We supply welding cells to makers of pressure vessels, who still burn the openings in dished heads and weld in the nozzles by hand.
We need a camera-guided gantry robot that does both jobs on a head standing on the shop floor.

1. Volume: 20 machines a year.
2. Work: 2:1 elliptical heads up to 3.0 m across and 0.9 t, which stay still, centred under the gantry. Leave at least 200 mm free on each side. Two heads stand one behind the other, 3.3 m between centres.
3. Openings and nozzles: 150 to 600 mm in diameter, with centres up to 950 mm from the head's axis. Nozzles stand up to 590 mm above the lowest point of their seam. The tallest top is 1,355 mm above the floor, and the torch must travel over it.
4. Weld right round a nozzle in one pass with 30 degrees of overlap, torch up to 45 degrees off plumb.
5. Tool: 10 kg payload. Welding and cutting torches have a 35 mm barrel and share one holder. The torch must give way in a collision.
6. Arc: up to 500 A, liquid-cooled. Current source, gas and coolant are ours and stand on the floor. Wire comes on ISO 544 reels.
7. Fit-up varies, so the robot must find and follow the seam itself.
8. Speed between seams: at least 200 mm/s level and 120 mm/s lifting.
9. Bay: 10.5 m long, 5.5 m wide and 4.8 m under the crane, all axes at their limits and doors shut. The floor isn't flat. Machine mass up to 5 t without the work.
10. Supply: 400 V three-phase, 8 kW, fused at 16 A.
11. Surroundings: indoors, with spatter and grinding dust.
12. Safety: operation from both ends; a stop button at each end and on the far side; an input for our light curtain. Nothing may sink when power fails.

The designer's answer:

**What two heads and a ring of nozzles ask for**

The torch's centre must travel 3.3 + 2 × 0.95 = 5.2 m along the bay and 1.9 m across it, and turn 390 degrees. I estimate 2.8 t of moving machine, of which 245 kg is lifted, payload included.

**Getting over the heads**

1. *A portal on floor tracks.* A bridge on raised runways would move less mass, but it needs posts and 2 m high beams along both heads, where people walk in. Tracks with their rail top at 400 mm keep the sides open. At 4,000 mm gauge the legs' inner faces are 3,530 apart, which leaves 265 beside a 3 m head. On 8,000 mm of track, the 1,920 mm trucks and two 50 mm buffers leave 5,980 of travel.

2. *A drive on each leg.* With one drive, its 4,800 N of braking would act 2 m from the portal's middle. Guide rollers 1,828 apart would then see 4,800 × 2,000 / 1,828 = 5.3 kN. Two 1.5 kW braked servos share the work. Only the right rail is gripped by side rollers, so the left leg can follow errors of gauge.

3. *Pinions that follow the rack.* Each X drive sits on a plate pivoted on the rack's pitch line, so tooth thrust doesn't swing it. A 1,280 N spring presses the pinion in: 1,280 × 365 / 160 / tan 20° = 8,000 N of tooth force held, above the brake's 4,800 N.

4. *A box beam, 760 × 400.* The carriage, ram and payload (3.9 kN) hang roughly 650 mm ahead of the beam's middle and twist it with about 2.5 kN m, which an open I-section resists poorly. The deck has five large openings, so the floor is kept closed between the legs; how far the beam still twists must be worked out. Counting the two 10 mm webs alone, sag over 3,730 mm is 3,900 × 3,730³ / (48 × 210,000 × 1.07×10⁸) = 0.19 mm.

**Reaching down between nozzles**

5. *Rails on the ram, carriages on a short column.* A fixed guide long enough to back the lowered ram would hang among the nozzles. The column ends at 2,050 mm, and the 200 mm square ram slides through carriages 500 apart. A 32 × 10 ball screw lifts it. The motor, 3:1 gearbox and keyed coupling stand in line with the screw, so no belt lies between brake and load. The brake holds 2,400 × 0.010 / 2π / 3 = 1.3 N m.

**Going round a nozzle**

6. *Slew, reach and tilt.* X and Y could draw the circle, but then 2.8 t moves for every seam and the torch must still turn to face the wall. Instead the ram stands over the nozzle and about 37 kg circles. The slew turns 400 degrees. The boom sets the tilt axis 220 to 480 from the slew axis. At 45 degrees of tilt this gives seams of 2 × (220 − 170) = 100 to 2 × (480 − 170) = 620 mm. With a plumb torch it gives 440 to 960 mm, so X and Y must help to cut smaller openings.

7. *Hollow strain-wave reducers for slew and tilt.* The wrist's cables pass through the slew reducer. Its motor stands beside the ram and drives by toothed belt.

8. *A towed arm for the torch lead.* A rotary joint for 500 A, gas and coolant would be bulky, so the lead winds and unwinds. Left free, it would wrap the ram. A swivelling rod holds it away, and the lead itself tows the rod.

9. *Torch and seam.* A magnetic mount seats the torch on three cones. Twisted, it lets go at 410 × 0.030 / 0.4 = 31 N m before friction (0.4 is the cones' slope), against at most 24 N m of payload. The payload also tips it with 98 × 0.032 = 3 N m, and its weight pushes across the cones. What the mount holds with all three at once must be worked out, then tested. A torch knocked off could fall on someone, so a steel lanyard from its clamp to the tool flange must catch it, with enough slack for the mount to give way. A laser-line camera on the tilt hanger looks at the seam about 40 mm ahead of the wire when the torch stands at 40 degrees.

**What each axis needs and has**

| Axis | Need | Motor and gearing | Rated |
|---|---|---|---|
| X | 2,800 kg × 0.5 m/s² + 1% rolling = 1,700 N | 2 × 4.8 × 30 / 0.030 = 9,600 N | 4,000 N |
| Y | 400 kg × 1 m/s² = 400 N | 2.4 × 20 / 0.030 = 1,600 N | 1,400 N |
| Z | 245 × 9.81 = 2,400 N | 3.2 × 3 × 2π / 0.010 = 6,000 N | 5,000 N |
| C | 37 kg × 0.48² × 10.5 rad/s² = 89 N m | reducer limits | 137 N m |
| R | 37 kg × 2 m/s² = 74 N | 0.64 × 20 / 0.018 = 710 N | 550 N |
| A | 10 × 9.81 × 0.24 = 24 N m | reducer limits | 40 N m |

Each wheel carries 6.9 kN on average, on two 6208 bearings. The boom's overhang puts 37 × 9.81 × (0.48 + 0.081) / 0.1625 = 1.3 kN on the outer of its two carriages.

**Power, hoses and stopping**

10. The supply enters through a floor chain on the right. Arc current, gas and coolant come through one on the left. Further chains serve carriage, ram and boom; in the first two the arc lead lies to one side, and the encoder cables beside it are screened.
11. Consoles stand at both ends of the cabinet, and a third stop button is on the left leg. A stop brakes every axis and ends the arc at once; after 0.3 s it removes drive torque and brake supply. Every motor has a brake. Y and R are level and wouldn't sink without one, but they would coast if power failed, and a coasting carriage of 400 kg can crush a hand.

**Making twenty a year**

- Tracks, legs, beam, column, ram: S235 plate, flat and tube, cut by laser or plasma, or sawn, then welded and painted. Drill jigs pay at this volume; dies and moulds don't.
- Guide seats on beam, column and ram: thick pads welded on, then milled, so welding distortion is cut away.
- Wrist: mostly aluminium 6061, milled, turned, sawn or laser-cut, to keep the circling mass low.
- Dowels into bought reducers: one reamed hole and one slot, because their pitch isn't ours to hold.
- Pinions and wheels: 42CrMo4, hardened and ground.
- Cabinet, consoles, guards: folded DC01, powder coated.
- Bought: servos, gearboxes, reducers, guides, racks, ball screw, chains, torch, feeder, camera, controls.

**Assembly and service**

1. Level the track sections on jack screws; splice them and fit rails and racks.
2. Stand the legs with wheels and drives on the rails; dowel and bolt on the beam.
3. Fit the saddle and its drive.
4. Build ram, screw and column on the bench; hang them on the saddle.
5. Add housing, lead arm, feeder and reel.
6. Fit slew unit, hub, boom and tilt head.
7. Lay chains, hang cabinet and consoles, wire up, test the stops, calibrate the tool point.

For service, the console desks lift out with their buttons, and the reel slides off sideways after its hand nut.

**Check against the brief**

The buffer for the brakes, the cabinet's air filter, the torch's lanyard, and the torches' lines that are still to be laid out are missing from the model printed below; all of them hold up its release.

- Volume: met; the pieces need drill jigs, but no dies or moulds.
- Room beside the head: met, 265 mm with the head centred. The program draws it 120 mm off centre, which leaves only 145 on one side.
- Travel: met, 5,980 along and 2,000 across.
- Openings and nozzles: met, 100 to 620 mm at 45 degrees. Small diameters with a steeper torch, and plumb cuts under 440 mm, need X and Y to move as well. Beyond centres 950 to the side, the stops leave Y only 50 mm for this. A 150 mm nozzle there takes 220 − 75 − 240 × sin 24° = 47 mm, so it must be checked whether any such seam wants the torch steeper than 24 degrees off plumb; plumb cuts there need the boom pointing outward.
- Nozzle height above the seam: met; the boom's underside is 680 above the wire tip at 45 degrees, and its earth lead hangs 60 below that.
- Passing over 1,355 mm: met with the torch tilted. At 60 degrees the tip rises to 1,470. Plumb it reaches only 1,350, so the control must tilt it first.
- Turn and tilt: met, 400 degrees and 60 degrees each side.
- Payload: the axes carry 10 kg; the magnetic mount's hold on it is to be worked out and tested.
- Torch barrel: met, the clamp takes its 35 mm in a 38 mm sleeve.
- ISO 544 reels: met for 300 mm; the standard has other sizes too, so the buyer must say which come.
- Cutting: missed so far. The cutting torch fits the same clamp, but its own lead and gas lines are still to be laid out and tested.
- Arc: missed so far. Torch and lead are rated for 500 A, but coolant lines run out and back only as far as the feeder; those from there to the torch are still to be laid out, with their way along the lead arm and through the lead's loop.
- Giving way in a collision: missed so far. The mount lets go, at a load to be tested, but the lanyard that must catch the torch is still to be laid out: its length, its fixings and its way clear of the tilting torch.
- Seam following: to be tested. The camera's bracket lets its forward angle be corrected by only 1.4 degrees; the rest is left to calibration.
- Speed: met, 250 mm/s along and across (200 asked), 150 lifting (120 asked). Lifting turns its motor fastest, at 150 / 10 × 3 × 60 = 2,700 rpm; such servos are usually rated for 3,000.
- Bay: met. Width is 4.94 m over the floor trays, height 4.35 m with the ram up. Length is 9.42 m from the front console to the chain's bend; the hanging torch lead may swing slightly further.
- Uneven floor: not shown. The jack screws lift a section by at most 40 − 15 = 25 mm; how far the floor is out must be asked of the buyer.
- Mass: met by estimate, 4.2 t; to be weighed.
- Supply: not shown. At full speed X, Y and Z take (1,700 + 400) × 0.25 + 2,400 × 0.15 = 0.9 kW at the load; the draw of all drives and controls, with losses and power factor, must be added up against 8 kW and 16 A.
- Spatter and dust: guides are sealed and rails scraped; life to be tested. The cabinet is open to dust so far: its fan draws shop air through bare slots, and grinding dust can short the drives. It needs a filter, and a fan sized for it.
- Operation from both ends, stops, light curtain: met, with two consoles, three stop buttons, and a safety relay and cable port for the curtain.
- No sinking: missed so far. Brakes hold the lift and the tilt when power fails, but there is a small drop before they close, which is to be tested. As nothing may sink, the drives must shut the brakes as soon as the mains fails, and hold the load until they grip. This needs a buffer on the 24 V supply; its size, and how long the drives' own charge lasts, have to be worked out.

Trade-offs, some with checks still open:

- Above +220 of lift the boom must first lie along the beam.
- Near the right leg, cabinet and console need a keep-out zone for boom and lead arm. An operator stands there, so the Y stops end the travel 1,000 mm from the middle: the boom's end reaches 1,000 + 730 = 1,730 mm, short of the legs' inner faces at 1,765. With 500 more travel it would swing 465 past them. The torch lead bows out further, so whether it brushes a leg is still to be checked.
- The lead's loop depends on its stiffness and must be tried on the first machine. The lead must be rated for torsion.
- The column yields an estimated 0.1 mm at the tip per 100 N.
- The boom's buffers strike the end caps of its guide carriages, whose strength must be tested.
- At 40 degrees the torch's tail reaches 247 mm beyond the seam, and the boom's end 404 mm, about 690 above the wire tip. The lead needs room too, so closely set nozzles must be checked one by one.

design.py (build123d, millimetres) builds the pieces and their assembly, and ends with product, the parts list, where each made piece names the folder of its shop programs. Part 1 of 7:

FILE: design.py
"""Vision-guided gantry robot for nozzles in dished heads: axes X, Y, Z, C, R and A. It carries the welding torch; a cutting torch takes the same clamp."""
import math
from collections import defaultdict, namedtuple
from functools import cache

from build123d import *


SIDES = (1, -1)
PITCH = {3: 0.5, 4: 0.7, 5: 0.8, 6: 1, 8: 1.25, 10: 1.5, 12: 1.75, 16: 2, 20: 2.5}  # ISO metric coarse threads
CLEAR = {3: 3.4, 4: 4.5, 5: 5.5, 6: 6.6, 8: 9, 10: 11, 12: 13.5, 16: 17.5, 20: 22}  # ISO 273 clearance holes
HEAD = {3: 5.5, 4: 7, 5: 8.5, 6: 10, 8: 13, 10: 16, 12: 18, 16: 24, 20: 30}  # ISO 4762 heads and ISO 4032 flats
KEY = {3: 2.5, 4: 3, 5: 4, 6: 5, 8: 6, 10: 8, 12: 10, 16: 14, 20: 17}
COUNTERBORE = {4: 8, 5: 9.5, 6: 11, 8: 14, 10: 18}
NUT = {6: 5.2, 8: 6.8, 10: 8.4, 16: 14.8}  # ISO 4032 heights
WASHER = {6: (6.4, 12, 1.6), 16: (17, 30, 3)}  # ISO 7089: bore, outside, thickness
LARGE_WASHER = {5: (5.3, 15, 1), 10: (10.5, 30, 2.5)}  # ISO 7093
CLINCH = {4: (5.4, 7.9, 2), 6: (8.7, 11, 4)}  # self-clinching nuts: hole, body, height
DOWEL_POSITION = 0.02  # zone for the holes of the dowels under the Y and R drives
STUD_D, STUD_L = 6, 16  # self-clinching earth studs, masked from the coat
UP, DOWN, FRONT, BACK = Location(), Rot(180, 0, 0), Rot(90, 0, 0), Rot(-90, 0, 0)  # the way that a piece's own z points
RIGHT = Plane.YZ.location
LEFT = Rot(0, 0, 180) * RIGHT
ABOVE, BELOW = (Align.CENTER, Align.CENTER, Align.MIN), (Align.CENTER, Align.CENTER, Align.MAX)


def row(count, pitch, middle=0):
    return [middle + (k - (count - 1) / 2) * pitch for k in range(count)]


def grid(xs, ys):
    return [(x, y) for x in xs for y in ys]


def pair(distance, middle=0):
    return row(2, distance, middle)


def ring(diameter, count, start=0, centre=(0, 0)):
    turns = [math.radians(start + 360 * k / count) for k in range(count)]
    return [(centre[0] + diameter / 2 * math.cos(a), centre[1] + diameter / 2 * math.sin(a)) for a in turns]


# ---- Bought units, to their catalogue sizes
Servo = namedtuple("Servo", "frame length spigot circle screw shaft reach flange")
SERVO_130 = Servo(130, 215, 110, 145, 8, 22, 55, 12)
SERVO_80 = Servo(80, 165, 70, 90, 6, 19, 35, 10)
SERVO_60 = Servo(60, 115, 50, 70, 5, 14, 30, 7)
Gearbox = namedtuple("Gearbox", "body length spigot circle screw shaft reach collar servo angled")
X_GEARBOX = Gearbox(115, 150, 80, 100, 10, 25, 65, 15, SERVO_130, 0)
Y_GEARBOX = Gearbox(80, 160, 60, 70, 6, 20, 60, 18, SERVO_80, 85)  # right-angle: the motor stands 85 off the output's axis
Z_GEARBOX = Gearbox(80, 90, 60, 70, 6, 20, 50, 8, SERVO_80, 0)
R_GEARBOX = Gearbox(60, 80, 40, 52, 5, 14, 36, 6, SERVO_60, 0)
Guide = namedtuple("Guide", "width height waist pitch screw sink top gap flange_w body flange length steel holes thread deep")
GUIDE_30 = Guide(28, 26, 20.5, 80, 8, 12, 42, 6, 90, 58, 16, 97.4, 70, (52, 72), 10, 16)
GUIDE_25 = Guide(23, 22, 16.6, 60, 6, 9, 40, 5.5, 48, 48, 10, 84, 58, (35, 35), 6, 8)
GUIDE_20 = Guide(20, 17.5, 14.6, 60, 5, 8.5, 30, 4.6, 63, 42, 10, 77.5, 50.5, (40, 53), 6, 10)
Wave = namedtuple("Wave", "flange_d flange circle screw body depth face length bore shaft out_d out_circle out_count out_screw in_d in_circle in_screw pin pin_circle")
WAVE_32 = Wave(147, 11, 132, 5, 115, 32.5, 25, 65.5, 36, 44, 97, 72, 12, 5, 54, 45, 4, 8, 82)
WAVE_20 = Wave(95, 8, 84, 3, 74, 25.5, 19, 51.5, 21, 26, 62, 46, 8, 4, 34, 27.5, 3, 4, 46)
DOWEL_PLAY, DOWEL_FLOAT = 0.04, 0.5  # a slot for a unit's second dowel is so much wider, and lets it lie so far off each way
Pinion = namedtuple("Pinion", "module teeth face length hub bore key key_rise")  # keys to DIN 6885
X_PINION = Pinion(2, 30, 26, 69, 48, 25, 8, 3.3)
Y_PINION = Pinion(2, 30, 23, 46, 42, 20, 6, 2.8)
R_PINION = Pinion(1.5, 24, 16, 33, 30, 14, 5, 2.3)
Coupling = namedtuple("Coupling", "hub length jaws bore key key_rise screws")
Z_COUPLING = Coupling(55, 78, 18, 20, 6, 2.8, 48)
PRESSURE_ANGLE, BACKLASH, SET_SCREW_UP, KEY_PLAY, FLAT = 20, 0.12, 9, 0.3, 1  # FLAT: depth of the flat on a shaft
Chain = namedtuple("Chain", "height width radius bend lower upper wall bar screws screw lying")  # bend: links in the half turn; lower, upper: the straight runs
X_CHAIN = Chain(60, 225, 100, 4, 4090, 2070, 12, 54, 160, 8, True)
Y_CHAIN = Chain(70, 240, 100, 6, 1375, 845, 12, 28, 80, 8, True)
Z_CHAIN = Chain(50, 100, 100, 6, 720, 360, 8, 24, 50, 6, False)
R_CHAIN = Chain(30, 55, 85, 7, 85, 170, 5, 15, 24, 5, True)
CHAIN_END = 30  # length of a chain's end plates
BEARING_6208, BEARING_6205, BEARING_6004 = (40, 80, 18), (25, 52, 15), (20, 42, 12)
CIRCLIP = (31, 23.9, 1.2)  # DIN 471 for a shaft of 25: outside, groove, thickness
BELT_PITCH, BELT_W, BELT_BACK, BELT_CORD, PULLEY_W, PULLEY_HUB = 5, 15, 1.7, 0.572, 21, 36  # HTD 5M
SWITCH, SWITCH_HOLES, SWITCH_GRIP = (40, 26, 12), grid(pair(28), [0]), 5
INSULATOR = (25, 20)  # diameter and height of the feeder's standoffs
STATION, STATION_HOLES = (68, 68, 53), [(20, 27), (-20, -27)]  # the box of a stop button

# ---- Tracks: x outward from the rail's middle
GAUGE, TRACK_L, TRACK_Y = 4000, 8000, 900
SECTION_L, TRACK_W, TRACK_H, TRACK_FLANGE, TRACK_WEB = TRACK_L / 2, 160, 280, 15, 10
RIB_YS, RIB_T = row(3, 1000), 10
PAD_YS, PAD_L, PAD_T = [*RIB_YS, *pair(3890)], 100, 15
ANCHOR_XS = pair(100)
ANCHORS = grid(ANCHOR_XS, row(8, 500))  # M20 floor anchors, 250 from each rib
JACKS, JACK_L = grid(ANCHOR_XS, pair(1300) + pair(3700)), 40  # M16 screws level each section before it is grouted
SPLICE_HOLES, SPLICE_DOWELS = grid(pair(90), pair(140, TRACK_H / 2)), grid(pair(110), [TRACK_H / 2])
RAIL_FOOT_Z, RAIL_TOP = TRACK_H + PAD_T, 400
RAIL_HEAD_W, RAIL_HEAD_H, RAIL_WEB, RAIL_FOOT_W, RAIL_FOOT_T = 50, 30, 12, 92, 10
CLIP_X, CLIP_L, CLIP_H, CLIP_NOSE, CLIP_PLAY, CLIP_HEEL, CLIP_RELIEF = 63, 60, 22, 35, 0.2, 9, 1
POST_H, POST_T, POST_HOLES = 200, 40, grid(pair(24), [RAIL_TOP - RAIL_HEAD_H / 2])
RACK_SIZE, X_RACK_TEETH, X_RACK_Z = 24, 318, 354
X_RACK_L = X_RACK_TEETH * math.pi * X_PINION.module
X_RACK_HOLES, X_RACK_LENGTHS = row(4, 500), row(4, X_RACK_L)
X_RACK_SCREWS = [middle + x for middle in X_RACK_LENGTHS for x in X_RACK_HOLES]
DOG, DOG_X, DOG_YS = (20, 80, 96), -68, (-2870, 4670)  # limit switch dogs, 2 mm under the switches
X_CHAIN_X, X_LOOP_Y, TRAY_T, TRAY_LIP, TRAY_PLAY = 215, 3750, 2, 20, 6
X_TRAY_L, TRAY_EAR = 1550, (25, 40)  # the chain's bend runs half of the travel, to y = 5695
X_TRAY_YS = row(5, X_TRAY_L, 2700)

# ---- Legs: x outward from the rail's middle
LEG_IN, LEG_OUT, LEG_T, RIM_T = -235, -35, 12, 8
LEG_X, LEG_INSIDE = (LEG_IN + LEG_OUT) / 2, LEG_OUT - LEG_IN - 2 * LEG_T
TRUCK_Z, TRUCK_TOP, TRUCK_Y, FLARE_Y, WAIST_Z, WAIST_Y, LEG_TOP = 390, 800, 945, 720, 1110, 425, 2010
END_T, END_OUT, END_EAVE = 15, 200, 730
FLOOR_Y, BAFFLE_ZS = 870, (1130, 1570)
HEAD_T, HEAD_W, GUSSET_H = 30, 430, 110
HEAD_BOLTS, HEAD_DOWELS, DOWEL_D = grid(pair(340), row(4, 200)), [(170, 200), (-170, -200)], 16
CABLE_WAY, PORT_D, UPPER_PORT, LOWER_PORT = 100, 80, (0, 1800), (-110, 720)
WHEEL_D, WHEEL_W, WHEEL_Y, WHEEL_SEAT = 200, 54, 740, 79.98  # seats 80 N7, as the outer rings turn
WHEEL_Z, CHEEK_X = RAIL_TOP + WHEEL_D / 2, -LEG_OUT
CHEEK_Y, CHEEK_ZS, AXLE_HEAD, AXLE_HEAD_T, AXLE_CIRCLE, WHEEL_FLOAT = 620, (TRUCK_Z, 620), 84, 8, 64, 0.3
BAR, BAR_Z, ROLLER_IN, ROLLER_ROOM = (130, 50, 20), 404, 30, (2 * (TRUCK_Y - FLOOR_Y), 120)
ROLLER_D, ROLLER_W, ROLLER_RIM, ROLLER_STUD, ROLLER_COLLAR, ROLLER_THROW = 35, 18, 0.8, 32.4, 20, 1  # side rollers KRE35, set by their eccentric collars
SCRAPER_T, SCRAPER_GAP, GAUGE_FLOAT, SCRAPER_HOLES = 8, 1, 2, grid(pair(36), [BAR_Z + BAR[2] / 2])
X_BUFFER, X_BUFFER_Z = 50, 465
X_PITCH_LINE = RAIL_WEB / 2 + RACK_SIZE - X_PINION.module
X_DRIVE = (X_PITCH_LINE + X_PINION.module * X_PINION.teeth / 2, -300)
SHELF_Z, SHELF_T, SHELF_OUT, SHELF_YS, SHELF_WINDOW = 425, 15, 165, (-470, -90), 140
PIVOTS, PIVOT_D, SWING_T, SWING_W, SWING_PLAY = [(X_PITCH_LINE, -140), (X_DRIVE[0], -415)], 24, 14.5, 130, 0.2  # the swing plate turns on the first
SPRING_Y, SPRING_X, SPRING_D, SPRING_WIRE, SPRING_L, SPRING_FREE = -505, 78, 40, 6, 60, 81
GUARD_W, GUARD_Z, GUARD_T, GUARD_SCREWS = 96, 334, 2, grid(pair(40), [-SWING_T / 2])
LEG_EARTH, STATION_AT = (440, 760), (-100, 1300)
SEAT_T, SEAT_SOCKET, X_SWITCH_YS = 10, 5, pair(1600)
TOW_X, TOW_TUBE, TOW_WALL = 160, 40, 3  # the chains' tow arms
X_CHAIN_MID, TOW_Y, TOW_Z = X_CHAIN_X + X_CHAIN.width / 2, X_LOOP_Y - X_CHAIN.upper + CHAIN_END / 2, TRAY_T + 2 * X_CHAIN.radius + X_CHAIN.height

# ---- Beam
BEAM_L, BEAM_D, BEAM_H, BEAM_Z, WEB_T, DECK_T, DECK_Z = 4280, 760, 400, LEG_TOP + HEAD_T, 10, 8, 2400
BEAM_INSIDE, LEG_SPAN = BEAM_D - 2 * WEB_T, GAUGE / 2 + LEG_X
OPENING, OPENING_XS, WINDOW, WINDOW_Y = (520, 600), (0, 760, 1520), (270, 260), 175
DIAPHRAGM_XS = (*pair(BEAM_L - DECK_T), *pair(3900), -920, 190, 1300)
NUT_BAR, CAP = (60, 700, 25), (60, 10)
Y_RAIL_ZS, Y_RAIL_L, Y_PAD, SHOULDER = (2075, 2385), BEAM_L, (50, 11.5), 4
Y_PAD_L, Y_PAD_XS = 680, row(6, 720)  # the pads are in lengths that the mill takes
Y_RACK_TEETH, Y_RACK_Z, Y_RACK_SEAT, Y_RACK_HOLES, RACK_HOLE_UP = 340, 2422, 10, row(4, 180), 9
Y_RACK_L = Y_RACK_TEETH * math.pi * Y_PINION.module
Y_TRAVEL, Y_STOP, Y_BUFFER, STRIKER = 2000, (30, 70, 40), 30, (60, 60, 40)
BEAM_MID = sum(Y_RAIL_ZS) / 2
Y_STOP_X, STOP_SCREWS = Y_TRAVEL / 2 + STRIKER[0] / 2 + Y_BUFFER + Y_STOP[0] / 2, pair(40)
Y_STOP_SCREWS, Y_BUFFER_OFF = grid(pair(2 * Y_STOP_X), [BEAM_MID + z for z in STOP_SCREWS]), 22
Y_RACK_SCREWS = [(middle + x, Y_RACK_Z + RACK_HOLE_UP) for middle in Y_PAD_XS for x in Y_RACK_HOLES]
Y_CHAIN_Y, Y_LOOP_X, Y_TRAY_L = 10, 755, 1090
Y_TRAY_XS = pair(Y_TRAY_L, -75)  # where the two lengths begin; the chain's bend runs to x = 1255
Y_CHAIN_TOP = DECK_Z + TRAY_T + 2 * Y_CHAIN.radius + Y_CHAIN.height
Y_CHAIN_SCREWS = grid([Y_LOOP_X - Y_CHAIN.upper + CHAIN_END / 2], pair(Y_CHAIN.screws, Y_CHAIN_Y))
Y_CHAIN_FOOT = grid([Y_LOOP_X - Y_CHAIN.lower + CHAIN_END / 2], pair(Y_CHAIN.screws, Y_CHAIN_Y))

# ---- Carriage and ram
PLATE_T = 19.5  # 20 mm plate, ground on both faces
Y_SEAT = -BEAM_D / 2 - Y_PAD[1]
SADDLE_Y = Y_SEAT - GUIDE_30.top
BACK_Y = SADDLE_Y - PLATE_T
SADDLE_W, SADDLE_ZS, Y_BLOCK_XS = 290, (2020, 2440), pair(180)
Y_DRIVE = (-140, Y_RACK_Z + RACK_SIZE - Y_PINION.module + Y_PINION.module * Y_PINION.teeth / 2)
Y_DRIVE_W, Y_DRIVE_T, Y_DRIVE_Y, BRIDGE_Z, BRIDGE_H = 90, 12, -350, 2560, 70
BRIDGE_SCREWS, BRIDGE_DOWELS = (grid(pair(60, Y_DRIVE[0]), zs) for zs in (pair(44, BRIDGE_Z), [BRIDGE_Z]))
Y_SWITCHES = grid(pair(160), [BEAM_MID])
BACK_W, BACK_T, COLUMN_ZS, COLUMN_RIB = 238, 15, (2050, 3490), (12, 90)  # back plate and two ribs are welded into the column
COLUMN_Y = BACK_Y - BACK_T
BACK_SCREWS, BACK_DOWELS = (grid(pair(264), zs) for zs in ((*Y_RAIL_ZS, *pair(140, BEAM_MID)), [BEAM_MID]))
Z_RAIL_XS, Z_RAIL_L, Z_RAIL_Z, Z_BLOCK_ZS, Z_RANGE = pair(140), 1600, 2630, (2480, 2980), (-400, 600)  # the rails ride on the ram
BLOCK_PAD_XS, BLOCK_PAD_L, BLOCK_PAD_T, BEARING_PAD = (-30, 25), 60, 32.5, (80, 6)  # the column's seats
Z_SWITCHES, Z_SWITCH_PORT, Z_SWITCH_PORT_D, SLEW_PORT_Z, SLEW_PORT_D = grid([-57], (2200, 3240)), (-95, 2720), 14, 1880, 32
RAM, RAM_WALL, RAM_CORNER, RAM_ZS, RAM_CAP_T, FOOT_T = 200, 8, 16, (1725, 3745), 4, 15
RAM_PAD_XS, RAM_PAD_L, RAM_PAD_T, RAM_PADS = (-20, 15), 520, 11.5, grid(row(3, 540), [0])
RAM_BACK = COLUMN_Y - BLOCK_PAD_T - GUIDE_25.top - RAM_PAD_T
RAM_Y, FOOT_Z = RAM_BACK - RAM / 2, RAM_ZS[0] - FOOT_T
HOUSING_W, HOUSING_ZS, HOUSING_BACK, SIDE_T, COVER_T, COVER_Y, COVER_LIP = 244, (2050, 3745), -482, 3, 3, -762, 40  # the housing rides on the ram, 3 mm clear of the column
COVER_SCREWS, COVER_VENT, COVER_VENT_Z = grid([COVER_Y + 26], row(5, 390, 2900)), (190, 24), 3705
COVER_HOLE = 4.8  # ISO 273 coarse for M4, as the rows are long
BOSS_D, BOSS_Y = 25, RAM_BACK - 33
SIDE_SCREWS = grid([BOSS_Y], row(4, 500, 2900))
SCREW_OFF, SCREW_D, SCREW_LEAD, SCREW_ZS, NUT_Z = 35, 32, 10, (2088, 3350), 2587  # ball screw 32 x 10
SCREW_Y, NUT_L, NUT_FLANGE = COLUMN_Y - BEARING_PAD[1] - SCREW_OFF, 90, 12
NUT_HOLES = [p for k, p in enumerate(ring(65, 8)) if k % 4 != 2]  # DIN 69051 flange, form B
NUT_BLOCK, NUT_BLOCK_BACK, NUT_BLOCK_SCREWS, NUT_LEDGE = (84, 66), 38, grid(pair(64), (32, 54)), 14
BEARING_BLOCK, BEARING_BLOCK_ZS = (68, 68, 90), (3380, 2060)
BEARING_BLOCK_SCREWS, BEARING_BLOCK_DOWELS = (grid(pair(48), downs) for downs in ((-40, -78), [-59]))
BEARING_BLOCK_FIXINGS, BEARING_BLOCK_PINS = ([(x, z + s * down) for s, z in zip(SIDES, BEARING_BLOCK_ZS) for x, down in points] for points in (BEARING_BLOCK_SCREWS, BEARING_BLOCK_DOWELS))
Z_BLOCK_SCREWS = [p for x, z in grid(Z_RAIL_XS, Z_BLOCK_ZS) for p in grid(pair(GUIDE_25.holes[1], x), pair(GUIDE_25.holes[0], z))]
BEARING_CAP_SCREWS, Z_BUFFER_H = grid(pair(52), pair(52)), 25
COUPLING_Z, Z_DRIVE_T = 3448, 12  # the drive stands in line with the screw
Z_DRIVE_SCREWS, Z_DRIVE_DOWELS = (grid(pair(span), [BACK_Y - BACK_T / 2 - SCREW_Y]) for span in (120, 70))
ARM_Z, ARM_W, ARM_T, RAM_PORT_Y, RAM_PORT_D = 3240, 80, 6, -640, 50
ARM_X, ARM_SCREWS, ARM_EARTH = -HOUSING_W / 2 - SIDE_T, grid([BOSS_Y], pair(50, ARM_Z)), (-440, ARM_Z - 28)
Z_CHAIN_X, Z_LOOP = 20, (-145, 3570)
ARM_Y = Z_LOOP[0] - Z_CHAIN.radius - Z_CHAIN.height / 2
OUTRIGGER, OUTRIGGER_AT, OUTRIGGER_SCREWS = (40, 60, 4), (-55, 2730), grid((-40, -15), pair(110, 2730))
JUNCTION_T, JUNCTION_Y, JUNCTION_EARTH = 6, Z_LOOP[0] + Z_CHAIN.radius - Z_CHAIN.height / 2, (-40, 22)
FEEDER_W, FEEDER_T, FEEDER_ZS, FEEDER_LIP, FEEDER_SCREWS = 216, 4, (2410, 2915), (45, 300), grid(pair(150), (2440, 2740))
REEL_AT, REEL_D, REEL_W = (-925, 2870), 165, 135
REEL_BORE, REEL_PIN_R, REEL_SEAT, REEL_HUB_L, REEL_NUT_H, SPINDLE_SCREWS = 50.5, 44.5, 16, 170, 15, pair(40)  # hub for ISO 544 spools, with room for an S300
FEEDER_AT, FEEDER, FEEDER_OUTLET, FEEDER_SOCKET, FEEDER_FEET = (-35, 2590), (130, 240, 240), 150, 35, grid(pair(90), pair(160))

# ---- Lead arm: it swivels in line with the feeder's outlet and holds the torch lead off the ram. Origin on the swivel block's top, x along the arm
SWIVEL_DROP, SWIVEL_LEAN = 155, 6  # below the outlet; the axis leans forward, so that the arm falls back to the front
SWIVEL_POSE, SWIVEL_STOPS, SWIVEL_RATIO = -35, (-130, 116), 0.6  # degrees from the front
SWIVEL_W, SWIVEL_H, SWIVEL_SCREWS, SWIVEL_BORE, SWIVEL_FLOAT = 50, 80, grid(pair(30), pair(60)), 16.25, 0.5
SWIVEL_BUFFER_Y, SWIVEL_NOTCH, SECTOR_R, SECTOR_HUB, SECTOR_T = 60, (70, 20), 70, 34, 6  # the buffer hangs in a notch, so that the sector meets its middle
SECTOR_TOP, LEAD_ARM_THREAD, LEAD_ARM_NUT = -SWIVEL_H - SWIVEL_FLOAT - WASHER[16][2], (20, 1.5), 8  # length and pitch; two thin nuts to ISO 4035
LEAD_ARM_D, LEAD_ARM_TOP, LEAD_ARM_RUNS, LEAD_ARM_TURNS, LEAD_ARM_BEND, LEAD_ARM_CHAMFER = 16, 22, (147, 510, 35), (60, 40), 80, 1
ARC_LEAD_D, HOSE_D = 20, 8  # 120 mm2, for 500 A without a pause
LEAD_OFF, HOSE_OFF, TIE_T, TIES = 18.5, 14, 2, (440, 500)  # the lead lies on the arm, and the hose beside the lead

# ---- Slew unit: x and y from the ram's middle
SLEW_Z, NOSE_Z, NOSE_Y, NOSE_W, BELT_WAY = 1640, 1670, -240, 140, 84
SLEW_SCREWS, C_PULLEY, C_BELT_CENTRES, C_BELT_Z = grid(pair(156), pair(156)), 40, 175, 1690  # belt 550 long
SLEW_DOWELS, STOOL_SLOTS, STOOL_TRAVEL, PILOT_L = grid(pair(150), [0]), (8, 14), 3, 3
STOOL_W, STOOL_TOP, STOOL_ROOF, STOOL_SINK, STOOL_SCREWS = 130, 1775, 1714, 9, grid(pair(104), (-225, -125))
QUILL_BEARING_Z, QUILL_D, QUILL_HEAD, QUILL_TAIL, QUILL_SCREW, QUILL_FLAT = 1716, 36, 42, 50, 26, (-28, -16)
QUILL_SEAT = 20.01  # 20 k6
LINER_D, LINER_BARB, HOME_R = 34, 4, 88

# ---- Wrist: x along the boom, from the slew axis
SLEW_POSE, TILT_POSE = 35, 40
HUB, HUB_TOP = (244, 110, 25), SLEW_Z - WAVE_32.face
HUB_Z, HUB_SINK, R_BLOCK_XS = HUB_TOP - HUB[2], 11.5, pair(162.5)
HUB_BORE, HUB_MOUTH, HUB_PIN_DEPTH, HUB_DOWELS = 50, 5, 10, ring(WAVE_32.pin_circle, 2, 180 / WAVE_32.out_count)
SHIELD_GAP, SHIELD_T, SHIELD_SCREWS = 10, 1, grid(pair(128), pair(90))
BOOM_W, BOOM_H, BOOM_WALL, BOOM_CORNER, BOOM_XS = 50, 60, 8, 2, (-370, 420)
BOOM_TOP = HUB_Z - GUIDE_20.top
BOOM_Z = BOOM_TOP - BOOM_H / 2
R_RAIL_L, R_RAIL_X, R_RANGE, BOOM_STOP = 500, 60, (-70, 190), (30, 40, 23)
R_BUFFER, R_BUFFER_STUD, R_BUFFERS = 10, 6, grid(pair(30), [11])  # one on each side of the rail
BOOM_STOP_XS, BOOM_STOP_SCREWS = pair(R_RAIL_L + 2 * R_BUFFER + BOOM_STOP[0], R_RAIL_X), pair(20)
R_RACK_SIZE, R_RACK_TEETH, R_RACK_Z, R_RACK_HOLES, R_HOLE_UP = 17, 80, 1515, row(4, 100), 6.5
R_RACK_X = 19 * math.pi * R_PINION.module
R_RACK_SCREWS = [(R_RACK_X + x, R_RACK_Z + R_HOLE_UP) for x in R_RACK_HOLES]
R_DRIVE_Z = R_RACK_Z + R_RACK_SIZE - R_PINION.module + R_PINION.module * R_PINION.teeth / 2
R_PLATE_W, R_PLATE_T, R_PLATE_SCREWS, R_PLATE_DOWELS, HUB_SIDE_Z, MAST_SCREWS = 80, 10, pair(32), pair(60), HUB_Z + 12, (40, 82)
R_GUARD_YS, R_GUARD_GAP, R_GUARD_SCREWS = (-50, 27), 3, grid((-5, 18), [R_PLATE_T / 2])
R_LOOP = (455, BOOM_TOP + BOOM_STOP[2] + R_CHAIN.height / 2 + R_CHAIN.radius)
R_CHAIN_TOP, R_CHAIN_SCREWS = R_LOOP[1] + R_CHAIN.radius + R_CHAIN.height / 2, grid([R_LOOP[0] - R_CHAIN.upper + CHAIN_END / 2], pair(R_CHAIN.screws))
CHAIN_SEAT, CHAIN_SEAT_X, CHAIN_SEAT_SCREWS = (60, *BOOM_STOP[1:]), R_LOOP[0] - R_CHAIN.lower + CHAIN_END / 2, pair(40)
MAST_T, MAST_X = 8, 268  # the wrist's cables rise outside the circle of the slew motor's stool
WRIST_LANE = 7.2  # from one of these cables to the next
BOOM_PORTS, BOOM_PORT_D, BOOM_EARTH_X = (340, -180), 28, -120  # the wrist's cables enter at the side and leave below
DROP, DROP_X, DROP_ZS, DROP_SCREWS = 50, -245, (1290, BOOM_TOP), grid(pair(30, -245), pair(28, BOOM_Z))
HANGER_T, HANGER_Y, HANGER_TOP, HANGER_W, HANGER_DISC = 12, -BOOM_W / 2 - DROP, 1465, 92, 124
TILT_X, TILT_Z, HANGER_SCREWS = -290, 990, grid([-257], (1320, 1380, 1440))
DROP_DOWELS, HANGER_DOWELS = grid(pair(30, DROP_X), [BOOM_Z]), grid([HANGER_SCREWS[0][0]], (1340, 1420))
TILT_HOUSING_L, TILT_HOUSING_CIRCLE, TILT_FLANGE_T, TILT_HUB_D, TILT_HUB_L = 45, 106, 7, 42, 16
TOOL_D, TOOL_T, TOOL_CIRCLE, TOOL_RECESS, TOOL_PIN = 70, 14, 50, 31.5, 6  # ISO 9409-1-50-4-M6
FLANGE_PIN_DEPTH, FLANGE_DOWELS = 7, ring(WAVE_20.pin_circle, 2)
BREAKAWAY_T, CLAMP, CLAMP_CORNER, CLAMP_SLIT, CLAMP_SCREWS = 20, (70, 44, 40), 3, 2, pair(52)
BREAKAWAY_SPLIT, CLAMP_PIN, CLAMP_PIN_DEPTH, CLAMP_DOWELS = 10, 5, 8, grid(CLAMP_SCREWS[:1], pair(24))
MAGNET_D, MAGNET_H, CONE_CIRCLE = 36, 8, 60  # inside the breakaway mount
TORCH_D, TORCH_SLEEVE_D, TORCH_TAIL, TORCH_TIP = 35, 38, 130, 240
SENSOR_Z, BARREL_D, BARREL_L, BARREL_SPIGOT, BARREL_SCREWS = 1230, 84, 60, 20, grid([0], pair(36))
SENSOR_LEAN, SENSOR_TOE = 20, 21  # so set, the sensor looks at the seam 40 ahead of the wire, on a nozzle of any diameter
SENSOR_PIVOT, SENSOR_SCREWS, SENSOR_BRACKET_T = 68, grid([0], (0, 25)), 4
SENSOR, SENSOR_WINDOWS = (60, 70, 90), grid([0], pair(44))
END_CAP_D, END_CAP_L, END_CAP_PIN, END_CAP_CUP = 120, 50, 20, 20
GUIDE_D, GUIDE_L, GUIDE_EYE, GUIDE_GRIP, GUIDE_SCREW, GUIDE_THREAD = 64, 140, 106, 70, 10, 23
EYE_D, EYE_BORE, EYE_FLANGE, EYE_MOUTH, RELIEF_DS, RELIEF_L = 48, ARC_LEAD_D, (62, 12), 4, (30, 23), 120  # the lead's bush, and its tapered bend relief
VALVE_X, VALVE_SCREWS = -305, pair(44)

# ---- Cabinet and consoles: x outward from the right rail's middle
CABINET_L, CABINET_D, CABINET_ZS, SKIN_T, WALL_T, RETURN = 1800, 380, (860, 1925), 2, 3, 30
CABINET_Z, CABINET_H = sum(CABINET_ZS) / 2, CABINET_ZS[1] - CABINET_ZS[0]
CARRIER, CARRIER_WALL, CARRIER_YS, CARRIER_SCREW_XS = 60, 4, pair(1120), (90, 290)
STAYS = grid(pair(640), [1800])
DOOR_YS, DOOR_H, DOOR_D, HINGE_D, HINGE_ZS, LATCH_Y, MULLION_W = (12, 885), 1035, 20, 12, pair(760), 60, 80
PANEL_YS, PANEL_H, PANEL_T, PANEL_X, PANEL_Z = (60, 840), 800, 4, 20, 1320  # mounting plates
PANEL_EARTHS, FLOOR_EARTHS, DOOR_EARTH, CONSOLE_EARTH = grid(pair(1440), [1000]), grid([100], (680, LEG_EARTH[0])), 830, -450
PANEL_POSTS = grid(pair(200) + pair(1600), pair(720, PANEL_Z))
FAN_AT, FAN_SCREWS, MAINS_AT, MAIN_SWITCH_AT, VENT_YS = (200, -760), grid(pair(105), pair(105)), (180, 800), (190, 1810), pair(1400)
CURTAIN_AT, CURTAIN_PORT_D = (260, 800), 12  # the light curtain's cable leaves here
ROOF_STRIP_W = 20
POST_GAP = 0.5  # at each end of a door post
Device = namedtuple("Device", "size places")  # width, height and depth; y and z on the mounting plate
DEVICES = {
    "Large servo drive": Device((85, 170, 180), grid((-720, -610, -500), [1560])),
    "Small servo drive": Device((50, 160, 150), grid((-390, -310, -230, -150), [1560])),
    "Motion controller": Device((200, 150, 60), [(190, 1560)]),
    "Vision processor": Device((230, 180, 80), [(520, 1560)]),
    "Circuit breaker": Device((75, 130, 70), [(720, 1150)]),
    "Contactor": Device((55, 85, 95), grid((610, 530), [1150])),
    "Terminal block": Device((160, 50, 40), [(380, 1150)]),
    "Safety relay": Device((90, 100, 115), [(220, 1150)]),
    "Power supply": Device((65, 125, 115), [(-150, 1150)]),
}
BOARD, BOARD_AT, BOARD_HOLES, STANDOFF_H = (200, 110, 1.6), (-470, 1150), grid(row(3, 94), pair(98)), 10
BOARD_TERMINALS, WIRING_X = {"supply": (-76, 42), "control": (68, 42), "fan": (-76, -42), "valve": (-18, -42), "feeder": (70, -42)}, 250
EAR_T, FAN_T, BEZEL_T, LATCH_GRIP, LATCH_PLAY, SCREEN_LAP = 4, 38, 6, 40, 0.5, 6
CONSOLE_W, CONSOLE_ZS, SCREEN_Y, DESK_Y, DESK_ZS = 560, (830, 1690), -300, -600, (1225, 1085)
CONSOLE_FACE = [(0, CONSOLE_ZS[1]), (SCREEN_Y, CONSOLE_ZS[1]), (SCREEN_Y, DESK_ZS[0]), (DESK_Y, DESK_ZS[1]), (DESK_Y, CONSOLE_ZS[0])]
CONSOLE_X = CABINET_D - CONSOLE_W / 2
CONSOLE_BOLTS, CONSOLE_PORT, CONSOLE_PORT_D = grid((60, 290), (920, 1650)), (175, 1150), 60  # in the cabinet's x
BEZEL, SCREEN, SCREEN_Z, BEZEL_SCREWS = (484, 366), (340, 272), 1440, grid(pair(462), pair(344))
HATCH, HATCH_Z, HATCH_SCREWS = (480, 190), 955, grid(pair(456), pair(166))
KEYBOARD, KEYBOARD_Y, KEYBOARD_SCREWS = (400, 120), -85, grid(pair(384), pair(104))
BUTTONS, STOP_BUTTON, BUTTON_HOLE = grid(row(7, 60, 35), (105, 40)), (-225, 75), 22.3  # IEC 60947-5-1 holes
RESET_BUTTON = BUTTONS.pop(1)
DESK_PANEL, DESK_WINDOW, DESK_SCREWS = (544, 310), (486, 288), grid(pair(518), pair(216))
DESK = Pos(0, (SCREEN_Y + DESK_Y) / 2, sum(DESK_ZS) / 2) * Rot(math.degrees(math.atan2(DESK_ZS[0] - DESK_ZS[1], SCREEN_Y - DESK_Y)), 0, 0)

# ---- The work: a 2:1 ellipsoidal head with its openings (x, y, diameter) and nozzles (x, y, diameter, top)
WORK_AT, WORK_D, WORK_SKIRT, WORK_T = (120, RAM_Y), 3000, 50, 10
WORK_HOLES = [(30, -440, 340), (-460, -830, 430), (-660, 10, 520), (620, -250, 340)]
NOZZLES = [(0, 0, 450, 1355), (570, -690, 390, 1150), (395, 800, 390, 1150)]  # the outer two stand on one pitch circle


# ======== Features ========
def on(face, points):
    """Places on a face, with z out of the material."""
    return [face * Pos(*p) for p in points]


def block(xs, ys, zs, mode=Mode.ADD):
    with Locations((sum(xs) / 2, sum(ys) / 2, sum(zs) / 2)):
        Box(abs(xs[1] - xs[0]), abs(ys[1] - ys[0]), abs(zs[1] - zs[0]), mode=mode)


def drill(places, diameter, depth):
    with Locations(*places):
        Cylinder(diameter / 2, depth, align=BELOW, mode=Mode.SUBTRACT)


def counterbore(places, m, depth, sink=None):
    drill(places, CLEAR[m], depth)
    drill(places, COUNTERBORE[m], sink or m + 1)


def tap(places, m, depth):
    """A blind thread, over a tap drill that goes two pitches deeper."""
    core, deep = (m - PITCH[m]) / 2, depth + 2 * PITCH[m]
    cutter = turned((0, 0), (m / 2, 0), (m / 2, -depth), (core, -depth), (core, -deep), (0, -deep - 0.6 * core))
    with Locations(*places):
        add(cutter, mode=Mode.SUBTRACT)


def ream(places, diameter, depth):
    """A blind hole for a dowel, which ends in the drill's point."""
    cutter = turned((0, 0), (diameter / 2, 0), (diameter / 2, -depth), (0, -depth - 0.3 * diameter))
    with Locations(*places):
        add(cutter, mode=Mode.SUBTRACT)


def slot(places, width, travel, depth):
    """Lets a screw or dowel move so far each way along the place's y."""
    with BuildPart(mode=Mode.PRIVATE) as cutter:
        with BuildSketch():
            SlotCenterToCenter(2 * travel, width, rotation=90)
        extrude(amount=-depth)
    with Locations(*places):
        add(cutter.part, mode=Mode.SUBTRACT)


def hole_and_slot(face, points, diameter, depth):
    """For two dowels that stand in a bought unit: a reamed hole locates on the first, and a slot in line with it clocks on the second."""
    (x0, y0), (x1, y1) = points
    ream([face * Pos(x0, y0)], diameter, depth)
    slot([face * Pos(x1, y1) * Rot(0, 0, math.degrees(math.atan2(x0 - x1, y1 - y0)))], diameter + DOWEL_PLAY, DOWEL_FLOAT, depth)


def holes(points, diameter):
    with Locations(*points):
        Circle(diameter / 2, mode=Mode.SUBTRACT)


def window(points, size, radius, mode=Mode.SUBTRACT):
    with Locations(*points):
        RectangleRounded(*size, radius, mode=mode)


def area(xs, ys, radius=0, mode=Mode.ADD):
    with Locations((sum(xs) / 2, sum(ys) / 2)):
        size = abs(xs[1] - xs[0]), abs(ys[1] - ys[0])
        RectangleRounded(*size, radius, mode=mode) if radius else Rectangle(*size, mode=mode)


def outline(*points, mode=Mode.ADD):
    clockwise = sum(a[0] * b[1] - a[1] * b[0] for a, b in zip(points, points[1:] + points[:1])) < 0
    Polygon(*(points[::-1] if clockwise else points), align=None, mode=mode)


def both_sides(*points):
    return [*points, *[(-x, y) for x, y in points[::-1]]]


@cache
def turned(*profile):
    """A solid of revolution about z, from (radius, z) corners."""
    with BuildPart() as body:
        with BuildSketch(Plane.XZ):
            outline(*profile)
        revolve(axis=Axis.Z)
    return body.part


def folded(points, thickness, radius):
    """The section of a bent sheet: one face runs through the points, and the metal lies to its left."""
    path = [Vector(*p) for p in points]
    ways = [(b - a).normalized() for a, b in zip(path, path[1:])]
    lefts = [Vector(-w.Y, w.X) for w in ways]
    other = [p + (a + b) * (thickness / (1 + a.dot(b))) for p, a, b in zip(path, lefts[:1] + lefts, lefts + lefts[-1:])]
    with BuildSketch() as section:
        outline(*[(p.X, p.Y) for p in path + other[::-1]])
        for k in range(1, len(path) - 1):
            inner, outer = (other[k], path[k]) if ways[k - 1].cross(ways[k]).Z > 0 else (path[k], other[k])
            fillet(section.vertices().sort_by_distance(inner)[0], radius)
            fillet(section.vertices().sort_by_distance(outer)[0], radius + thickness)
    return section.sketch


def hollow_section(width, height, wall, corner):
    RectangleRounded(width, height, corner)
    if corner > wall:
        RectangleRounded(width - 2 * wall, height - 2 * wall, corner - wall, mode=Mode.SUBTRACT)
    else:
        Rectangle(width - 2 * wall, height - 2 * wall, mode=Mode.SUBTRACT)


def box_tube(width, height, wall, length):
    with BuildPart() as tube:
        with BuildSketch():
            hollow_section(width, height, wall, 2 * wall)
        extrude(amount=length)
    return tube.part


def sleeve(outside, bore, length):
    with BuildPart() as tube:
        Cylinder(outside / 2, length, align=ABOVE)
        Hole(bore / 2)
    return tube.part


def rail_holes(guide, length, middle=0):
    return row(int((length - 18) // guide.pitch) + 1, guide.pitch, middle)


def tray(chain, length):
    half = chain.width / 2 + TRAY_PLAY
    with BuildPart() as channel:
        extrude(folded([(-half, TRAY_LIP), (-half, 0), (half, 0), (half, TRAY_LIP)], TRAY_T, TRAY_T), amount=length)
    return channel.part


# ======== Tracks ========
def make_track_sole():
    with BuildPart() as sole:
        with BuildSketch():
            Rectangle(TRACK_W, SECTION_L - 2 * TRACK_FLANGE)
            holes(ANCHORS, CLEAR[20])
            holes(JACKS, 16)
        extrude(amount=TRACK_FLANGE)
    return sole.part


def make_track_flange():
    with BuildPart() as flange:
        Box(TRACK_W, SECTION_L - 2 * TRACK_FLANGE, TRACK_FLANGE, align=ABOVE)
    return flange.part


def make_track_web():
    with BuildPart() as web:
        Box(TRACK_WEB, SECTION_L - 2 * TRACK_FLANGE, TRACK_H - 2 * TRACK_FLANGE, align=ABOVE)
    return web.part


def make_track_rib():
    with BuildPart() as rib:
        with BuildSketch() as plan:
            area((0, (TRACK_W - TRACK_WEB) / 2), (0, TRACK_H - 2 * TRACK_FLANGE))
            chamfer(plan.vertices().group_by(Axis.X)[0], 15)  # clears the web's fillet welds
        extrude(amount=RIB_T)
    return rib.part


def make_track_end():
    with BuildPart() as plate:
        with BuildSketch():
            area(pair(TRACK_W), (0, TRACK_H))
        extrude(amount=TRACK_FLANGE)
    return plate.part


def make_splice_plate():
    with BuildPart() as plate:
        add(make_track_end())
        drill(on(Pos(0, 0, TRACK_FLANGE), SPLICE_HOLES), CLEAR[16], TRACK_FLANGE)
        drill(on(Pos(0, 0, TRACK_FLANGE), SPLICE_DOWELS), 12, TRACK_FLANGE)
    return plate.part


def make_rail_pad():
    with BuildPart() as pad:
        with BuildSketch():
            Rectangle(TRACK_W, PAD_L)
            holes(grid(pair(2 * CLIP_X), [0]), 12)
        extrude(amount=PAD_T)
    return pad.part


def make_rail_clip():
    """Stands on its heel and its nose, so it grips a foot of any thickness."""
    with BuildPart() as clip:
        block((CLIP_NOSE - CLIP_X, TRACK_W / 2 - CLIP_X), pair(CLIP_L), (0, CLIP_H))
        block((-CLIP_X, RAIL_FOOT_W / 2 + CLIP_PLAY - CLIP_X), pair(CLIP_L), (0, RAIL_FOOT_T), Mode.SUBTRACT)
        block((-CLIP_X, CLIP_HEEL), pair(CLIP_L), (0, CLIP_RELIEF), Mode.SUBTRACT)
        Hole(CLEAR[12] / 2)
    return clip.part


def make_stop_post():
    """Takes 8 kN from a buffer at full speed; its heel bears on the rail's foot."""
    with BuildPart() as post:
        with BuildSketch():
            area(pair(RAIL_HEAD_W), (0, POST_H))
            holes([(x, z - RAIL_FOOT_Z) for x, z in POST_HOLES], CLEAR[10])
        extrude(amount=POST_T)
    return post.part


def make_limit_dog():
    with BuildPart() as dog:
        Box(*DOG, align=ABOVE)
    return dog.part


def make_floor_tray():
    """M8 floor anchors hold its four ears; in the first tray, two more go through the chain's foot."""
    half, (reach, ear) = X_CHAIN.width / 2 + TRAY_PLAY, TRAY_EAR
    foot = X_TRAY_YS[1] - (X_LOOP_Y - X_CHAIN.lower + CHAIN_END / 2)
    with BuildPart() as channel:
        add(tray(X_CHAIN, X_TRAY_L))
        for z in pair(X_TRAY_L - ear, X_TRAY_L / 2):
            for s in SIDES:
                block((s * (half - 4 * TRAY_T), s * half), (0, TRAY_LIP), pair(ear + 20, z), Mode.SUBTRACT)
            block(pair(2 * (half + reach)), (0, TRAY_T), pair(ear, z))
            drill(on(FRONT, grid(pair(2 * half + reach), [z])), CLEAR[8], TRAY_T)
        drill(on(FRONT, grid(pair(X_CHAIN.screws), [foot])), CLEAR[X_CHAIN.screw], TRAY_T)
    return channel.part


# ======== Legs ========
def leg_outline():
    outline(*both_sides((TRUCK_Y, TRUCK_Z), (TRUCK_Y, TRUCK_TOP), (FLARE_Y, TRUCK_TOP), (WAIST_Y, WAIST_Z), (WAIST_Y, LEG_TOP)))


def level(z):
    """A sketch plane on which heights count from the floor, for a piece whose origin stands at z."""
    return Plane(origin=(0, -z, 0))


def make_leg_inner_side():
    with BuildPart() as side:
        with BuildSketch(level(TRUCK_Z)):
            leg_outline()
        extrude(amount=LEG_T)
    return side.part


def make_leg_outer_side():
    with BuildPart() as side:
        with BuildSketch(level(TRUCK_Z)):
            leg_outline()
            window(grid(pair(2 * TRUCK_Y), [TRUCK_Z]), ROLLER_ROOM, 8)
            holes(grid(pair(2 * WHEEL_Y), [WHEEL_Z]), BEARING_6208[0])
            holes([UPPER_PORT, LOWER_PORT], PORT_D)
            holes(STAYS, 10)
            holes([LEG_EARTH], 6)
            holes([(STATION_AT[0] + y, STATION_AT[1] + z) for y, z in STATION_HOLES], 4)
        extrude(amount=LEG_T)
    return side.part


def make_leg_rim():
    path = [(WAIST_Y, LEG_TOP), (WAIST_Y, WAIST_Z), (FLARE_Y, TRUCK_TOP), (TRUCK_Y, TRUCK_TOP)]
    with BuildPart() as rim:
        extrude(folded([(y - WAIST_Y, z - WAIST_Z) for y, z in path[::-1]], RIM_T, 2 * RIM_T), amount=LEG_INSIDE / 2, both=True)
    return rim.part


def make_leg_floor():
    with BuildPart() as floor:
        with BuildSketch():
            Rectangle(LEG_INSIDE, 2 * FLOOR_Y)
            holes([(DOG_X - LEG_X, y + along) for y in X_SWITCH_YS for along, _ in SWITCH_HOLES], 4)
            holes([(0, 0)], 25)  # drain
        extrude(amount=RIM_T)
    return floor.part

def make_leg_baffle():
    with BuildPart() as baffle:
        with BuildSketch() as plan:
            Rectangle(LEG_INSIDE, 2 * (WAIST_Y - RIM_T))
            chamfer(plan.vertices(), 12)
            window([(0, 0)], (CABLE_WAY + 10, 500), 40)
        extrude(amount=RIM_T)
    return baffle.part


def make_leg_head():
    with BuildPart() as head:
        with BuildSketch():
            Rectangle(HEAD_W, 2 * WAIST_Y)
            holes(HEAD_BOLTS, CLEAR[20])
            holes(HEAD_DOWELS, DOWEL_D)
            holes([(0, 0)], CABLE_WAY + 20)
        extrude(amount=HEAD_T)
    return head.part


def make_gusset():
    width = (HEAD_W - LEG_OUT + LEG_IN) / 2
    with BuildPart() as gusset:
        with BuildSketch():
            outline((0, 0), (width, 0), (width, -8), (8, -GUSSET_H), (0, -GUSSET_H))
        extrude(amount=LEG_T / 2, both=True)
    return gusset.part


def make_truck_end():
    with BuildPart() as plate:
        with BuildSketch(level(TRUCK_Z)):
            outline((LEG_IN, TRUCK_Z), (END_OUT, TRUCK_Z), (END_OUT, END_EAVE), (LEG_OUT, TRUCK_TOP), (LEG_IN, TRUCK_TOP))
            window([(0, TRUCK_Z)], (RAIL_HEAD_W + 16, 2 * (BAR_Z - TRUCK_Z)), 6)
            holes(SCRAPER_HOLES, CLEAR[8])
            holes([(0, X_BUFFER_Z)], 10)
        extrude(amount=END_T)
    return plate.part


def make_wheel_cheek():
    """Reaches below the rail's top, and so covers the wheel's nip."""
    with BuildPart() as cheek:
        with BuildSketch(level(WHEEL_Z)):
            area((CHEEK_Y - WHEEL_Y, TRUCK_Y - WHEEL_Y), CHEEK_ZS)
            window([(TRUCK_Y - WHEEL_Y, TRUCK_Z)], ROLLER_ROOM, 8)
            holes([(0, WHEEL_Z)], BEARING_6208[0])
            holes(ring(AXLE_CIRCLE, 4, 45, (0, WHEEL_Z)), 8)
        extrude(amount=LEG_T / 2, both=True)
    return cheek.part


def make_wheel_hood():
    with BuildPart() as hood:
        Box(CHEEK_X + LEG_T - LEG_OUT, TRUCK_Y - CHEEK_Y, LEG_T, align=ABOVE)
    return hood.part


def make_wheel():
    seat, width = WHEEL_SEAT, BEARING_6208[2]
    with BuildPart() as wheel:
        Cylinder(WHEEL_D / 2, WHEEL_W)
        chamfer(wheel.edges().filter_by(GeomType.CIRCLE), 2)
        Hole(seat / 2 - 5)
        drill([Pos(0, 0, WHEEL_W / 2), DOWN * Pos(0, 0, WHEEL_W / 2)], seat, width)
        chamfer([e for e in wheel.edges().filter_by(GeomType.CIRCLE) if e.radius == seat / 2 and abs(e.center().Z) > WHEEL_W / 2 - 1], 1)
    return wheel.part


def make_axle():
    with BuildPart() as axle:
        Cylinder(AXLE_HEAD / 2, AXLE_HEAD_T, align=ABOVE)
        Cylinder(BEARING_6208[0] / 2 - 0.01, CHEEK_X - LEG_OUT + 2 * LEG_T + 3, align=BELOW)
        ends = axle.edges().filter_by(GeomType.CIRCLE).sort_by(Axis.Z)
        chamfer([ends[0], ends[-1]], 1)
        drill(on(Pos(0, 0, AXLE_HEAD_T), ring(AXLE_CIRCLE, 4, 45)), CLEAR[8], AXLE_HEAD_T)
    return axle.part


def make_wheel_spacer():
    return sleeve(50, BEARING_6208[0] + 0.2, CHEEK_X - WHEEL_W / 2 - WHEEL_FLOAT)


def make_bearing_spacer():
    return sleeve(50, BEARING_6208[0] + 0.2, WHEEL_W - 2 * BEARING_6208[2])


def make_roller_bar():
    with BuildPart() as bar:
        block(pair(BAR[0]), (-BAR[1], 0), (0, BAR[2]))
        drill(on(Pos(0, 0, BAR[2]), grid(pair(RAIL_HEAD_W + ROLLER_D), [-ROLLER_IN])), ROLLER_COLLAR, BAR[2])
        tap([Pos(x, 0, z - BAR_Z) * BACK for x, z in SCRAPER_HOLES], 8, 16)
    return bar.part


def make_rail_scraper():
    """Sweeps the rail, and hooks under its head against lifting."""
    side, under = RAIL_HEAD_W / 2 + GAUGE_FLOAT, -RAIL_HEAD_H - 1
    with BuildPart() as scraper:
        with BuildSketch() as plan:
            outline((-50, 34), (-50, -44), (-17, -44), (-17, under), (-side, under), (-side, SCRAPER_GAP), (side, SCRAPER_GAP), (side, -26), (50, -26), (50, 34))
            fillet([v for v in plan.vertices() if abs(v.X) < 49], 0.6)
            fillet([v for v in plan.vertices() if abs(v.X) > 49], 5)
            holes([(x, z - RAIL_TOP) for x, z in SCRAPER_HOLES], CLEAR[8])
        extrude(amount=SCRAPER_T)
    return scraper.part


def make_drive_shelf():
    with BuildPart() as shelf:
        with BuildSketch(Plane(origin=(-X_DRIVE[0], -X_DRIVE[1], 0))):
            area((LEG_OUT, SHELF_OUT), SHELF_YS)
            window([X_DRIVE], (SHELF_WINDOW, SHELF_WINDOW), 10)
            holes(PIVOTS, CLEAR[12])
        extrude(amount=SHELF_T)
    return shelf.part


def make_spring_lug():
    with BuildPart() as lug:
        with BuildSketch():
            area((-25, 130), (-20, 1.5 * SHELF_T), 3)
            holes([(0, 0)], 10)
        extrude(amount=SHELF_T)
    return lug.part


def make_swing_plate():
    """Carries the travel drive; a spring on its tongue swings the pinion into the rack. Its pivot lies on the pitch line, so both ways of travel load the spring alike."""
    x, y = X_DRIVE
    sides = both_sides((SWING_W / 2, y + 50), (SWING_W / 2, y - 50), (30, PIVOTS[1][1] - 30), (SPRING_X - x, SPRING_Y + 30), (SPRING_X - x, SPRING_Y - 32))
    with BuildPart() as plate:
        with BuildSketch(Plane(origin=(-x, -y, 0))) as plan:
            outline(*[(x + u, v) for u, v in sides], *grid(pair(56, PIVOTS[0][0]), [PIVOTS[0][1] + 30]))
            fillet(plan.vertices(), 10)
            area((SPRING_X, SPRING_X + 14), pair(22, SPRING_Y))
            holes([X_DRIVE], X_GEARBOX.spigot)
            holes(PIVOTS[:1], PIVOT_D)
            with Locations(PIVOTS[1]):
                SlotOverall(PIVOT_D + 8, PIVOT_D + 1, mode=Mode.SUBTRACT)
        extrude(amount=SWING_T)
        counterbore(on(DOWN, ring(X_GEARBOX.circle, 4, 45)), X_GEARBOX.screw, SWING_T, 7)
        tap(on(Pos(SWING_W / 2, 0, SWING_T) * RIGHT, GUARD_SCREWS), 5, 10)
    return plate.part


def make_pinion_guard():
    """Its wings end 4 mm from the rack's teeth. Origin on top of the swing plate."""
    half, tip, back = GUARD_W / 2, RAIL_WEB / 2 + RACK_SIZE + 4 - X_DRIVE[0], SWING_W / 2
    with BuildPart() as guard:
        extrude(Plane.XY.offset(-1) * folded([(tip, half), (back, half), (back, -half), (tip, -half)], GUARD_T, GUARD_T), amount=GUARD_Z + 1 - SHELF_Z)
        for s in SIDES:
            block((tip, SWING_W), (s * (half - 6), s * GUARD_W), (-SWING_T - 2, 0), Mode.SUBTRACT)
        drill(on(Pos(back + GUARD_T, 0, 0) * RIGHT, GUARD_SCREWS), CLEAR[5], GUARD_T)
    return guard.part


def make_pivot_bush():
    with BuildPart() as bush:
        Cylinder(PIVOT_D / 2 - 0.02, SWING_T + SWING_PLAY, align=BELOW)
        with Locations((0, 0, -SWING_T - SWING_PLAY)):
            Cylinder(19, 5, align=BELOW)
        ends = bush.edges().filter_by(GeomType.CIRCLE).sort_by(Axis.Z)
        chamfer([ends[0], ends[-1]], 0.5)
        Hole(6)
    return bush.part


def make_mesh_spring():
    """61 N/mm, set to 1,280 N: the mesh holds 8,000 N, and 6,300 N with the gauge 2 mm out."""
    return sleeve(SPRING_D, SPRING_D - 2 * SPRING_WIRE, SPRING_L)


def make_spring_seat():
    with BuildPart() as seat:
        Cylinder(SPRING_D / 2 - 1, SEAT_T, align=ABOVE)
        Cylinder(SPRING_D / 2 - SPRING_WIRE - 0.25, 10, align=BELOW)
        chamfer(seat.edges().filter_by(GeomType.CIRCLE).sort_by(Axis.Z)[0], 1)
        drill([Pos(0, 0, SEAT_T)], 10.5, SEAT_SOCKET)
    return seat.part


def pinion(size):
    """Involute teeth at the far end of a keyed hub; a set screw bears on the key."""
    pitch_r, angle = size.module * size.teeth / 2, math.radians(PRESSURE_ANGLE)
    base_r, root_r, tip_r = pitch_r * math.cos(angle), pitch_r - 1.25 * size.module, pitch_r + size.module

    def flank(radius, side, tooth=0):
        roll = math.acos(min(base_r / radius, 1))
        half = (math.pi * size.module / 2 - BACKLASH) / (2 * pitch_r) + math.tan(angle) - angle - math.tan(roll) + roll
        turn = 2 * math.pi * tooth / size.teeth + side * half
        return radius * math.cos(turn), radius * math.sin(turn)

    with BuildPart() as gear:
        Cylinder(size.hub / 2, size.length, align=ABOVE)
        with BuildSketch(Plane.XY.offset(size.length - size.face)):
            with BuildLine(mode=Mode.PRIVATE) as tooth:
                for side in SIDES:
                    Line(flank(root_r, side), flank(base_r, side))
                    ThreePointArc(flank(base_r, side), flank(pitch_r, side), flank(tip_r, side))
                RadiusArc(flank(tip_r, -1), flank(tip_r, 1), -tip_r)
                RadiusArc(flank(root_r, 1), flank(root_r, -1, 1), -root_r)
            make_face([edge.rotate(Axis.Z, 360 * k / size.teeth) for k in range(size.teeth) for edge in tooth.edges()])
        extrude(amount=size.face)
        Hole(size.bore / 2)
        chamfer(gear.faces().sort_by(Axis.Z)[0].edges(), 0.5)
        block((0, size.bore / 2 + size.key_rise), pair(size.key), (0, size.length), Mode.SUBTRACT)
        drill([Pos(size.hub / 2, 0, SET_SCREW_UP) * RIGHT], 5, (size.hub - size.bore) / 2)
    return gear.part


def make_x_pinion():
    return pinion(X_PINION)


def make_y_pinion():
    return pinion(Y_PINION)


def make_r_pinion():
    return pinion(R_PINION)


def make_tow_post():
    return box_tube(TOW_TUBE, TOW_TUBE, TOW_WALL, 180)


def make_tow_arm():
    return box_tube(TOW_TUBE, TOW_TUBE, TOW_WALL, TOW_Y + CHAIN_END - TRUCK_Y - END_T)
